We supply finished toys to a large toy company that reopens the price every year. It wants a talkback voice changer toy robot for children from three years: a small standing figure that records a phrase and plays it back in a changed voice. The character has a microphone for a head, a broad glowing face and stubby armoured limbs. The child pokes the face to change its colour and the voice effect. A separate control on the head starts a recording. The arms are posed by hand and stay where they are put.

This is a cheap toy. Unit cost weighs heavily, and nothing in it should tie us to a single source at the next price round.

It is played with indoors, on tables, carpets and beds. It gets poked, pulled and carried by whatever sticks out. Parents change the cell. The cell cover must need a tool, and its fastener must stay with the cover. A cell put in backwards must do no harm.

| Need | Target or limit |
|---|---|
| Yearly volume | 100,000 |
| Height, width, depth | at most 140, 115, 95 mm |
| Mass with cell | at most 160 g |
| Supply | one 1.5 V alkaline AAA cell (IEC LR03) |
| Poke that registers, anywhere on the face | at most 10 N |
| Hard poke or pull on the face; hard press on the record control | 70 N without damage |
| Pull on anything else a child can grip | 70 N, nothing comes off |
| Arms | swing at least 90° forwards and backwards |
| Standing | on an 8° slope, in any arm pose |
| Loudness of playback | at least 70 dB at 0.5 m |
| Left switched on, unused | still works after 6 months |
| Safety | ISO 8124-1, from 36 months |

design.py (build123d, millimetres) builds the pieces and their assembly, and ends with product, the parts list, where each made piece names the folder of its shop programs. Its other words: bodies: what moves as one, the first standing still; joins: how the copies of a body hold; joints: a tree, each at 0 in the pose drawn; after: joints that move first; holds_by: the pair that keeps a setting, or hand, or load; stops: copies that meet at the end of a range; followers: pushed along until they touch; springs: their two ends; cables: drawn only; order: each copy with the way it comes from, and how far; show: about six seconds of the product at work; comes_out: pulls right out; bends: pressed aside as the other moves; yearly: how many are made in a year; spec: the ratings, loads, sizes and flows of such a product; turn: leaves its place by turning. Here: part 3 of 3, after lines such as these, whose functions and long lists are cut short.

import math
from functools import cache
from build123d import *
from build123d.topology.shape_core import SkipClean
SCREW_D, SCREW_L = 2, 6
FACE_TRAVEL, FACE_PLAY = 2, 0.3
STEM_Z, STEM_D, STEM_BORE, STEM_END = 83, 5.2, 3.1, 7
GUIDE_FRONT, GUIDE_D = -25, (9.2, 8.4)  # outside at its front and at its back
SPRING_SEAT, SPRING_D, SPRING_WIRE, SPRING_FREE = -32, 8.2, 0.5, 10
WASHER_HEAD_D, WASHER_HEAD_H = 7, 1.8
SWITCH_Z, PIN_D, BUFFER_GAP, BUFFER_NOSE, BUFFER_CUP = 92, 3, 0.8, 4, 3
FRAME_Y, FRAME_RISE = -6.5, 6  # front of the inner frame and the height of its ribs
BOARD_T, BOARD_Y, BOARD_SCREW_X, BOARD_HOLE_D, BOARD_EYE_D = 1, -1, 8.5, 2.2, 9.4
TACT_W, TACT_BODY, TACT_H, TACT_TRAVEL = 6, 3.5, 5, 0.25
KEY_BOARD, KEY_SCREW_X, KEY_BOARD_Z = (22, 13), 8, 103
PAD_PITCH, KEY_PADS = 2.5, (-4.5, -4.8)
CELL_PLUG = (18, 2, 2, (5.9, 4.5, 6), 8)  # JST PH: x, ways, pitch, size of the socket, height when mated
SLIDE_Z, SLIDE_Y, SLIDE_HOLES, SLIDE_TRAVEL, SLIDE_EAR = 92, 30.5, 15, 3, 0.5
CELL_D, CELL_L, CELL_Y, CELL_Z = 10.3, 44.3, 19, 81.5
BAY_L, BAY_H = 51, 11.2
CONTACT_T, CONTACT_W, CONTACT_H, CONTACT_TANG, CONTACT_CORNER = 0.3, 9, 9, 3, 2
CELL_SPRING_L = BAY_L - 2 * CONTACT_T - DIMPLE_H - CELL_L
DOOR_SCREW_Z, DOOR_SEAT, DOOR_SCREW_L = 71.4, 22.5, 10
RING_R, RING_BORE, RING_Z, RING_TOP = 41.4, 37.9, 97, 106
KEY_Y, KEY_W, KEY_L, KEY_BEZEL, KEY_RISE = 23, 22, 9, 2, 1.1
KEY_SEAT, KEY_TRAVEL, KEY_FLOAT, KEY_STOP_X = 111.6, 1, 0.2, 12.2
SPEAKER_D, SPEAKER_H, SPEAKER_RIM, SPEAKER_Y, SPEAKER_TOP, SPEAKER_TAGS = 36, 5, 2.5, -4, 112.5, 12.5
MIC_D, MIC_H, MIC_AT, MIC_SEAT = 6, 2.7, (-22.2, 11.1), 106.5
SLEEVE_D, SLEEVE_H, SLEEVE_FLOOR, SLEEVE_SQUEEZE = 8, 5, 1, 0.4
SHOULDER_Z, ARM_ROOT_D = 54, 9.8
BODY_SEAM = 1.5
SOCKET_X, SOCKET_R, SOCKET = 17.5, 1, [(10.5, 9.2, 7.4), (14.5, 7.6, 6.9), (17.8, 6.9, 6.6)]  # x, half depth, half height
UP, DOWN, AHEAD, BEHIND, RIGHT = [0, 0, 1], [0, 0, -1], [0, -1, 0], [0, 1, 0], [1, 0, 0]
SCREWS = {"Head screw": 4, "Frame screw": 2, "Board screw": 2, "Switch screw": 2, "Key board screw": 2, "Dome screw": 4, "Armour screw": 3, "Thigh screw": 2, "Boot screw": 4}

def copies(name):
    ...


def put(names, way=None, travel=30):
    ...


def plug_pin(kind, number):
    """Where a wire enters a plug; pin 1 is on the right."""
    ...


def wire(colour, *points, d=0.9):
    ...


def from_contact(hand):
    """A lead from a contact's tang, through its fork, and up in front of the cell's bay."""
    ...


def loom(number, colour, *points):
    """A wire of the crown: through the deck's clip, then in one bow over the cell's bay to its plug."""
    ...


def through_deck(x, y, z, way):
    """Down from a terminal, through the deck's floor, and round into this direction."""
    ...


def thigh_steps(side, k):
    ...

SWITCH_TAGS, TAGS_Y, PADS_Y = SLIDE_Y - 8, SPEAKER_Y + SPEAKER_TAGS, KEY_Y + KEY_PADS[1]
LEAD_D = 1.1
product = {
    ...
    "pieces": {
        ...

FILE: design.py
        "Step-up module": {"bought": "step-up converter module 0.8 to 3.3 V in, 3.3 V 300 mA out, 30 uA idle, 3 pins at 2.54", "finish": "green plastic", "grams": 0.6},
        "Cell socket": {"bought": "JST PH socket B2B-PH-K-S, 2 ways, 2 A", "finish": "white plastic", "grams": 0.1},
        "Cell plug": {"bought": "JST PH plug PHR-2, 2 ways, 2 A", "finish": "white plastic", "grams": 0.1},
        "Crown socket": {"bought": "JST ZH socket B6B-ZR, 6 ways, 1 A", "finish": "white plastic", "grams": 0.15},
        "Crown plug": {"bought": "JST ZH plug ZHR-6, 6 ways, 1 A", "finish": "white plastic", "grams": 0.15},
        "Cell": {"bought": "CELL AAA"},
        "Cell ribbon": {"bought": "satin ribbon 7 wide, 56 long", "material": "fabric", "finish": "red fabric", "grams": 0.05},
        "Face screw": {"bought": f"washer head tapping screw PWA 2 x 6, washer {WASHER_HEAD_D}", "finish": "zinc steel", "grams": 0.25,
                       "threads": [{"male": True, "d": SCREW_D, "pitch": -0.6, "from": [0, 0, 0], "to": [0, 0, -SCREW_L]}]},
        "Screw keeper": {"bought": "O-ring 1.5 x 1 NBR", "material": "rubber", "finish": "black rubber", "grams": 0.01},
        "Door screw": {"bought": f"ISO7045 M2x{DOOR_SCREW_L}"},
        "Door nut": {"bought": "ISO4032 M2"},
        **{name: {"bought": f"TAPPING {SCREW_D}x{SCREW_L}"} for name in SCREWS}},
    "bodies": {
        "frame": ["Rear shell-1"],
        "face": ["Face skin-1", "Pressure plate-1", "Switch buffer-1", "Face screw-1"], "face plunger": ["Tact plunger-1"],
        "key": ["Record key-1", "Switch buffer-2"], "key plunger": ["Tact plunger-2"], "slider": ["Power slider-1"],
        "left arm": ["Left arm-1"], "right arm": ["Right arm-1"],
        "door": ["Cell door-1"], "door screw": ["Door screw-1", "Screw keeper-1"]},
    "joins": [
        ["Face skin-1", "Pressure plate-1", "snap"],
        ["Switch buffer-1", "Pressure plate-1", "press"], ["Switch buffer-2", "Record key-1", "press"], ["Screw keeper-1", "Door screw-1", "press"],
        ["Cell ribbon-1", "Rear shell-1", "glue"],
        ["Microphone sleeve-1", "Deck-1", "press"], ["Microphone-1", "Microphone sleeve-1", "press"],
        ["Tact switch-1", "Main board-1", "solder"], ["Tact switch-2", "Key board-1", "solder"],
        ["Cell socket-1", "Main board-1", "solder"], ["Crown socket-1", "Main board-1", "solder"], ["Step-up module-1", "Main board-1", "solder"],
        ["Cell plug-1", "Cell socket-1", "press"], ["Crown plug-1", "Crown socket-1", "press"],
        ["Cell contact-1", "Rear shell-1", "stake"], ["Cell contact-2", "Rear shell-1", "stake"],  # their tangs are bent over
        ["Cell spring-1", "Cell contact-2", "solder"],
        ["Door nut-1", "Rear shell-1", "press"]],
    "joints": [
        {"name": "face press", "type": "slide", "on": "frame", "moves": "face", "at": [0, FRAME_Y, STEM_Z], "axis": BEHIND, "range": [0, FACE_TRAVEL]},
        {"name": "face switch", "type": "slide", "on": "frame", "moves": "face plunger", "at": [0, BOARD_Y - TACT_BODY, SWITCH_Z], "axis": BEHIND, "range": [0, TACT_TRAVEL]},
        {"name": "record", "type": "slide", "on": "frame", "moves": "key", "at": [0, KEY_Y, KEY_SEAT], "axis": DOWN, "range": [-KEY_FLOAT, KEY_TRAVEL]},
        {"name": "record switch", "type": "slide", "on": "frame", "moves": "key plunger", "at": [0, KEY_Y, KEY_BOARD_Z + BOARD_T + TACT_BODY], "axis": DOWN, "range": [0, TACT_TRAVEL]},
        {"name": "power", "type": "slide", "on": "frame", "moves": "slider", "at": [0, SLIDE_Y, SLIDE_Z], "axis": [-1, 0, 0], "range": [0, SLIDE_TRAVEL], "holds_by": ["Power slider-1", "Power switch-1"]},
        # The soft arms also bend, and can be forced past the head; only their swivel is a joint
        *({"name": f"{side} shoulder", "type": "hinge", "on": "frame", "moves": f"{side} arm", "at": [hand * SOCKET_X, BODY_SEAM, SHOULDER_Z], "axis": [-1, 0, 0], "range": [-133.9, 128], "holds_by": [f"{side.title()} arm-1", "Front armour-1"]} for side, hand in (("left", 1), ("right", -1))),
        # Once off its nut, the screw leaves with the door, which its keeper holds it in
        {"name": "door screw", "type": "screw", "on": "frame", "moves": "door screw", "at": [0, DOOR_SEAT, DOOR_SCREW_Z], "axis": BEHIND, "pitch": 0.4, "range": [0, 2700], "comes_out": True},
        {"name": "door", "type": "slide", "on": "frame", "moves": "door", "at": [0, DOOR_SEAT, CELL_Z], "axis": BEHIND, "range": [0, 26], "comes_out": True, "after": {"door screw": 2700}}],
    "stops": [
        {"joint": "face press", "at": 0, "between": ["Face screw-1", "Inner frame-1"]},
        {"joint": "face press", "at": FACE_TRAVEL, "between": ["Pressure plate-1", "Front frame-1"]},
        {"joint": "record", "at": -KEY_FLOAT, "between": ["Record key-1", "Dome-1"]},
        {"joint": "record", "at": KEY_TRAVEL, "between": ["Record key-1", "Deck-1"]},
        *({"joint": f"{side} shoulder", "at": at, "between": [f"{side.title()} arm-1", shell]} for side in ("left", "right") for at, shell in ((-133.9, "Rear shell-1"), (128, "Front frame-1"))),
        {"joint": "door", "at": 0, "between": ["Cell door-1", "Rear shell-1"]}],
    "followers": [
        {"joint": "face switch", "between": ["Tact plunger-1", "Switch buffer-1"], "toward": -1},
        {"joint": "record switch", "between": ["Tact plunger-2", "Switch buffer-2"], "toward": -1}],
    "bends": [["Switch buffer-1", "Tact plunger-1"], ["Switch buffer-2", "Tact plunger-2"]],
    "springs": [{"copy": "Face spring-1", "from": ["face", [0, SPRING_SEAT, STEM_Z]], "to": ["frame", [0, GUIDE_FRONT, STEM_Z]]}],
    # Rails: the cell gives 1.5 V, 0.35 A in play and 0.7 A in peaks, through the power switch to J1 and a 0.75 A resettable fuse; the step-up module on the main board gives 3.3 V, 0.1 A in play and 0.17 A in peaks.
    # The speaker, the record key and the microphone share J2; the controller cuts off the microphone and its amplifier in sleep. The face switch and the LEDs sit on the main board.
    # The cell's leads are 26 AWG and the crown's 28 AWG. Both plugs go in while the head stands 25 open; the slack for that lies in bows over the cell's bay.
    "cables": [
        wire("red", *from_contact(1), [[4.5, 15, 91.6], [-0.8, 1, 0]], [[0, SWITCH_TAGS, SLIDE_Z], BEHIND], d=LEAD_D),
        wire("red", [[SLIDE_TRAVEL, SWITCH_TAGS, SLIDE_Z], AHEAD], *([[x, y, 91.4], way] for x, y, way in ((7, 18.5, RIGHT), (11, 22.5, BEHIND), (15, 26.5, RIGHT), (19, 22.5, AHEAD))), plug_pin(CELL_PLUG, 2), d=LEAD_D),
        wire("black", *from_contact(-1), [[-4, 15.5, 90], [1, 0.8, -0.1]], [[16.5, 28, 89.9], RIGHT], [[21.5, 23, 90.6], AHEAD], plug_pin(CELL_PLUG, 1), d=LEAD_D),
        *(loom(number, colour, *([[pole * 1.5 - 0.5, TAGS_Y, z], DOWN] for z in (SPEAKER_TOP - SPEAKER_RIM - 0.8, RING_Z + 2.5))) for number, colour, pole in ((1, "red", 1), (2, "black", -1))),
        *(loom(number, "yellow", *through_deck(KEY_PADS[0] + pole * PAD_PITCH / 2, PADS_Y, KEY_BOARD_Z, AHEAD)) for number, pole in ((3, 1), (4, -1))),
        *(loom(number, colour, *through_deck(MIC_AT[0], MIC_AT[1] + pole * 0.9, MIC_SEAT + SLEEVE_FLOOR, RIGHT)) for number, colour, pole in ((5, "white", 1), (6, "black", -1)))],
    "order": [
        thigh_steps("Left", 1), thigh_steps("Right", 2),
        {"group": "legs", "steps": [
            put(["Left boot back", "Right boot back"]),
            put(["Sole"], AHEAD, 45), put(["@left thigh"], AHEAD), put(["@right thigh"], AHEAD),
            put(["Left boot front", "Right boot front"], AHEAD, 35), put(copies("Boot screw"), BEHIND, 40)]},
        {"group": "body", "steps": [
            put(["Front armour"]), put(["Chest"], BEHIND), put(["Neck post"], BEHIND), put(["Left arm", "Right arm"], BEHIND), put(["@legs"], BEHIND, 45),
            put(["Rear armour"], BEHIND), put(copies("Armour screw"), BEHIND, 20)]},
        {"group": "key board", "steps": [put(["Key board"]), put(["Tact switch-2", "Tact plunger-2"], UP, 10)]},
        {"group": "deck", "steps": [
            put(["Deck"]), put(["Speaker"], UP, 10), put(["Speaker gasket"], UP, 10),
            put(["Microphone sleeve"], UP, 10), put(["Microphone"], UP, 10), put(["@key board"], UP, 15), put(copies("Key board screw"), UP, 20)]},
        {"group": "crown", "steps": [put(["Dome"]), put(["Record key"], DOWN, 25), put(["Switch buffer-2"], DOWN, 20), put(["Head ring"], DOWN, 15), put(["@deck"], DOWN, 25), put(copies("Dome screw"), DOWN, 15)]},
        {"group": "face", "steps": [put(["Pressure plate"]), put(["Switch buffer"], BEHIND, 12), put(["Face skin"], AHEAD, 30)]},
        {"group": "main board", "steps": [put(["Main board"]), put(["Tact switch-1", "Tact plunger-1"], AHEAD, 10), put(["Cell socket", "Crown socket", "Step-up module"], BEHIND, 10)]},
        {"group": "head front", "steps": [
            put(["Front frame"]), put(["Left ear", "Right ear"], BEHIND, 20),
            put(["@face"], AHEAD, 35),
            put(["Face spring"], BEHIND, 45), put(["Inner frame"], BEHIND, 40), put(copies("Frame screw"), BEHIND, 25), put(["Face screw"], BEHIND, 15),
            put(["@main board"], BEHIND, 25), put(copies("Board screw"), BEHIND, 20), put(["Cell plug", "Crown plug"], BEHIND, 15)]},
        {"group": "minus contact", "steps": [put(["Cell contact-2"]), put(["Cell spring"], RIGHT, 10)]},
        {"group": "head back", "steps": [
            put(["Rear shell"]), put(["Cell contact-1"], BEHIND, 40), put(["@minus contact"], BEHIND, 40), put(["Door nut"], AHEAD, 30),
            put(["Power switch", "Power slider"], AHEAD, 45), put(copies("Switch screw"), AHEAD, 45), put(["Cell ribbon"], BEHIND, 40)]},
        {"group": "door", "steps": [put(["Cell door"]), put(["Door screw"], BEHIND, 25), put(["Screw keeper"], AHEAD, 15)]},
        put(["@body"]), put(["@head back"], BEHIND), put(["@crown"], AHEAD, 85), put(["@head front"], AHEAD, 60), put(copies("Head screw"), BEHIND, 45),
        # The cell goes in base first against its spring, and its pip is swung down the dimple's ramp
        {**put(["Cell"], BEHIND), "turn": {"at": [CONTACT_T + CELL_SPRING_L - BAY_L / 2, CELL_Y + CELL_D / 2, CELL_Z], "axis": UP, "angle": 15}},
        put(["@door"], BEHIND)],
    "show": [
        {"move": {"record": KEY_TRAVEL}, "seconds": 0.4}, {"light": True, "seconds": 0.6}, {"move": {"record": 0}, "seconds": 0.3},
        {"move": {"left shoulder": 85, "right shoulder": -40}, "seconds": 1.2},
        {"move": {"face press": FACE_TRAVEL}, "seconds": 0.5}, {"move": {"face press": 0}, "seconds": 0.4},
        {"move": {"left shoulder": -40, "right shoulder": 85}, "seconds": 1.3},
        {"move": {"face press": FACE_TRAVEL}, "seconds": 0.4}, {"move": {"face press": 0, "left shoulder": 0, "right shoulder": 0}, "seconds": 1}],
    "spec": {
        "size": [104, 83, 123],
        "grams": 130,
        "volts": 1.5, "watts": 0.6,
        "loads": [{"joint": "face press", "newtons": 70}, {"joint": "record", "newtons": 70}]}}
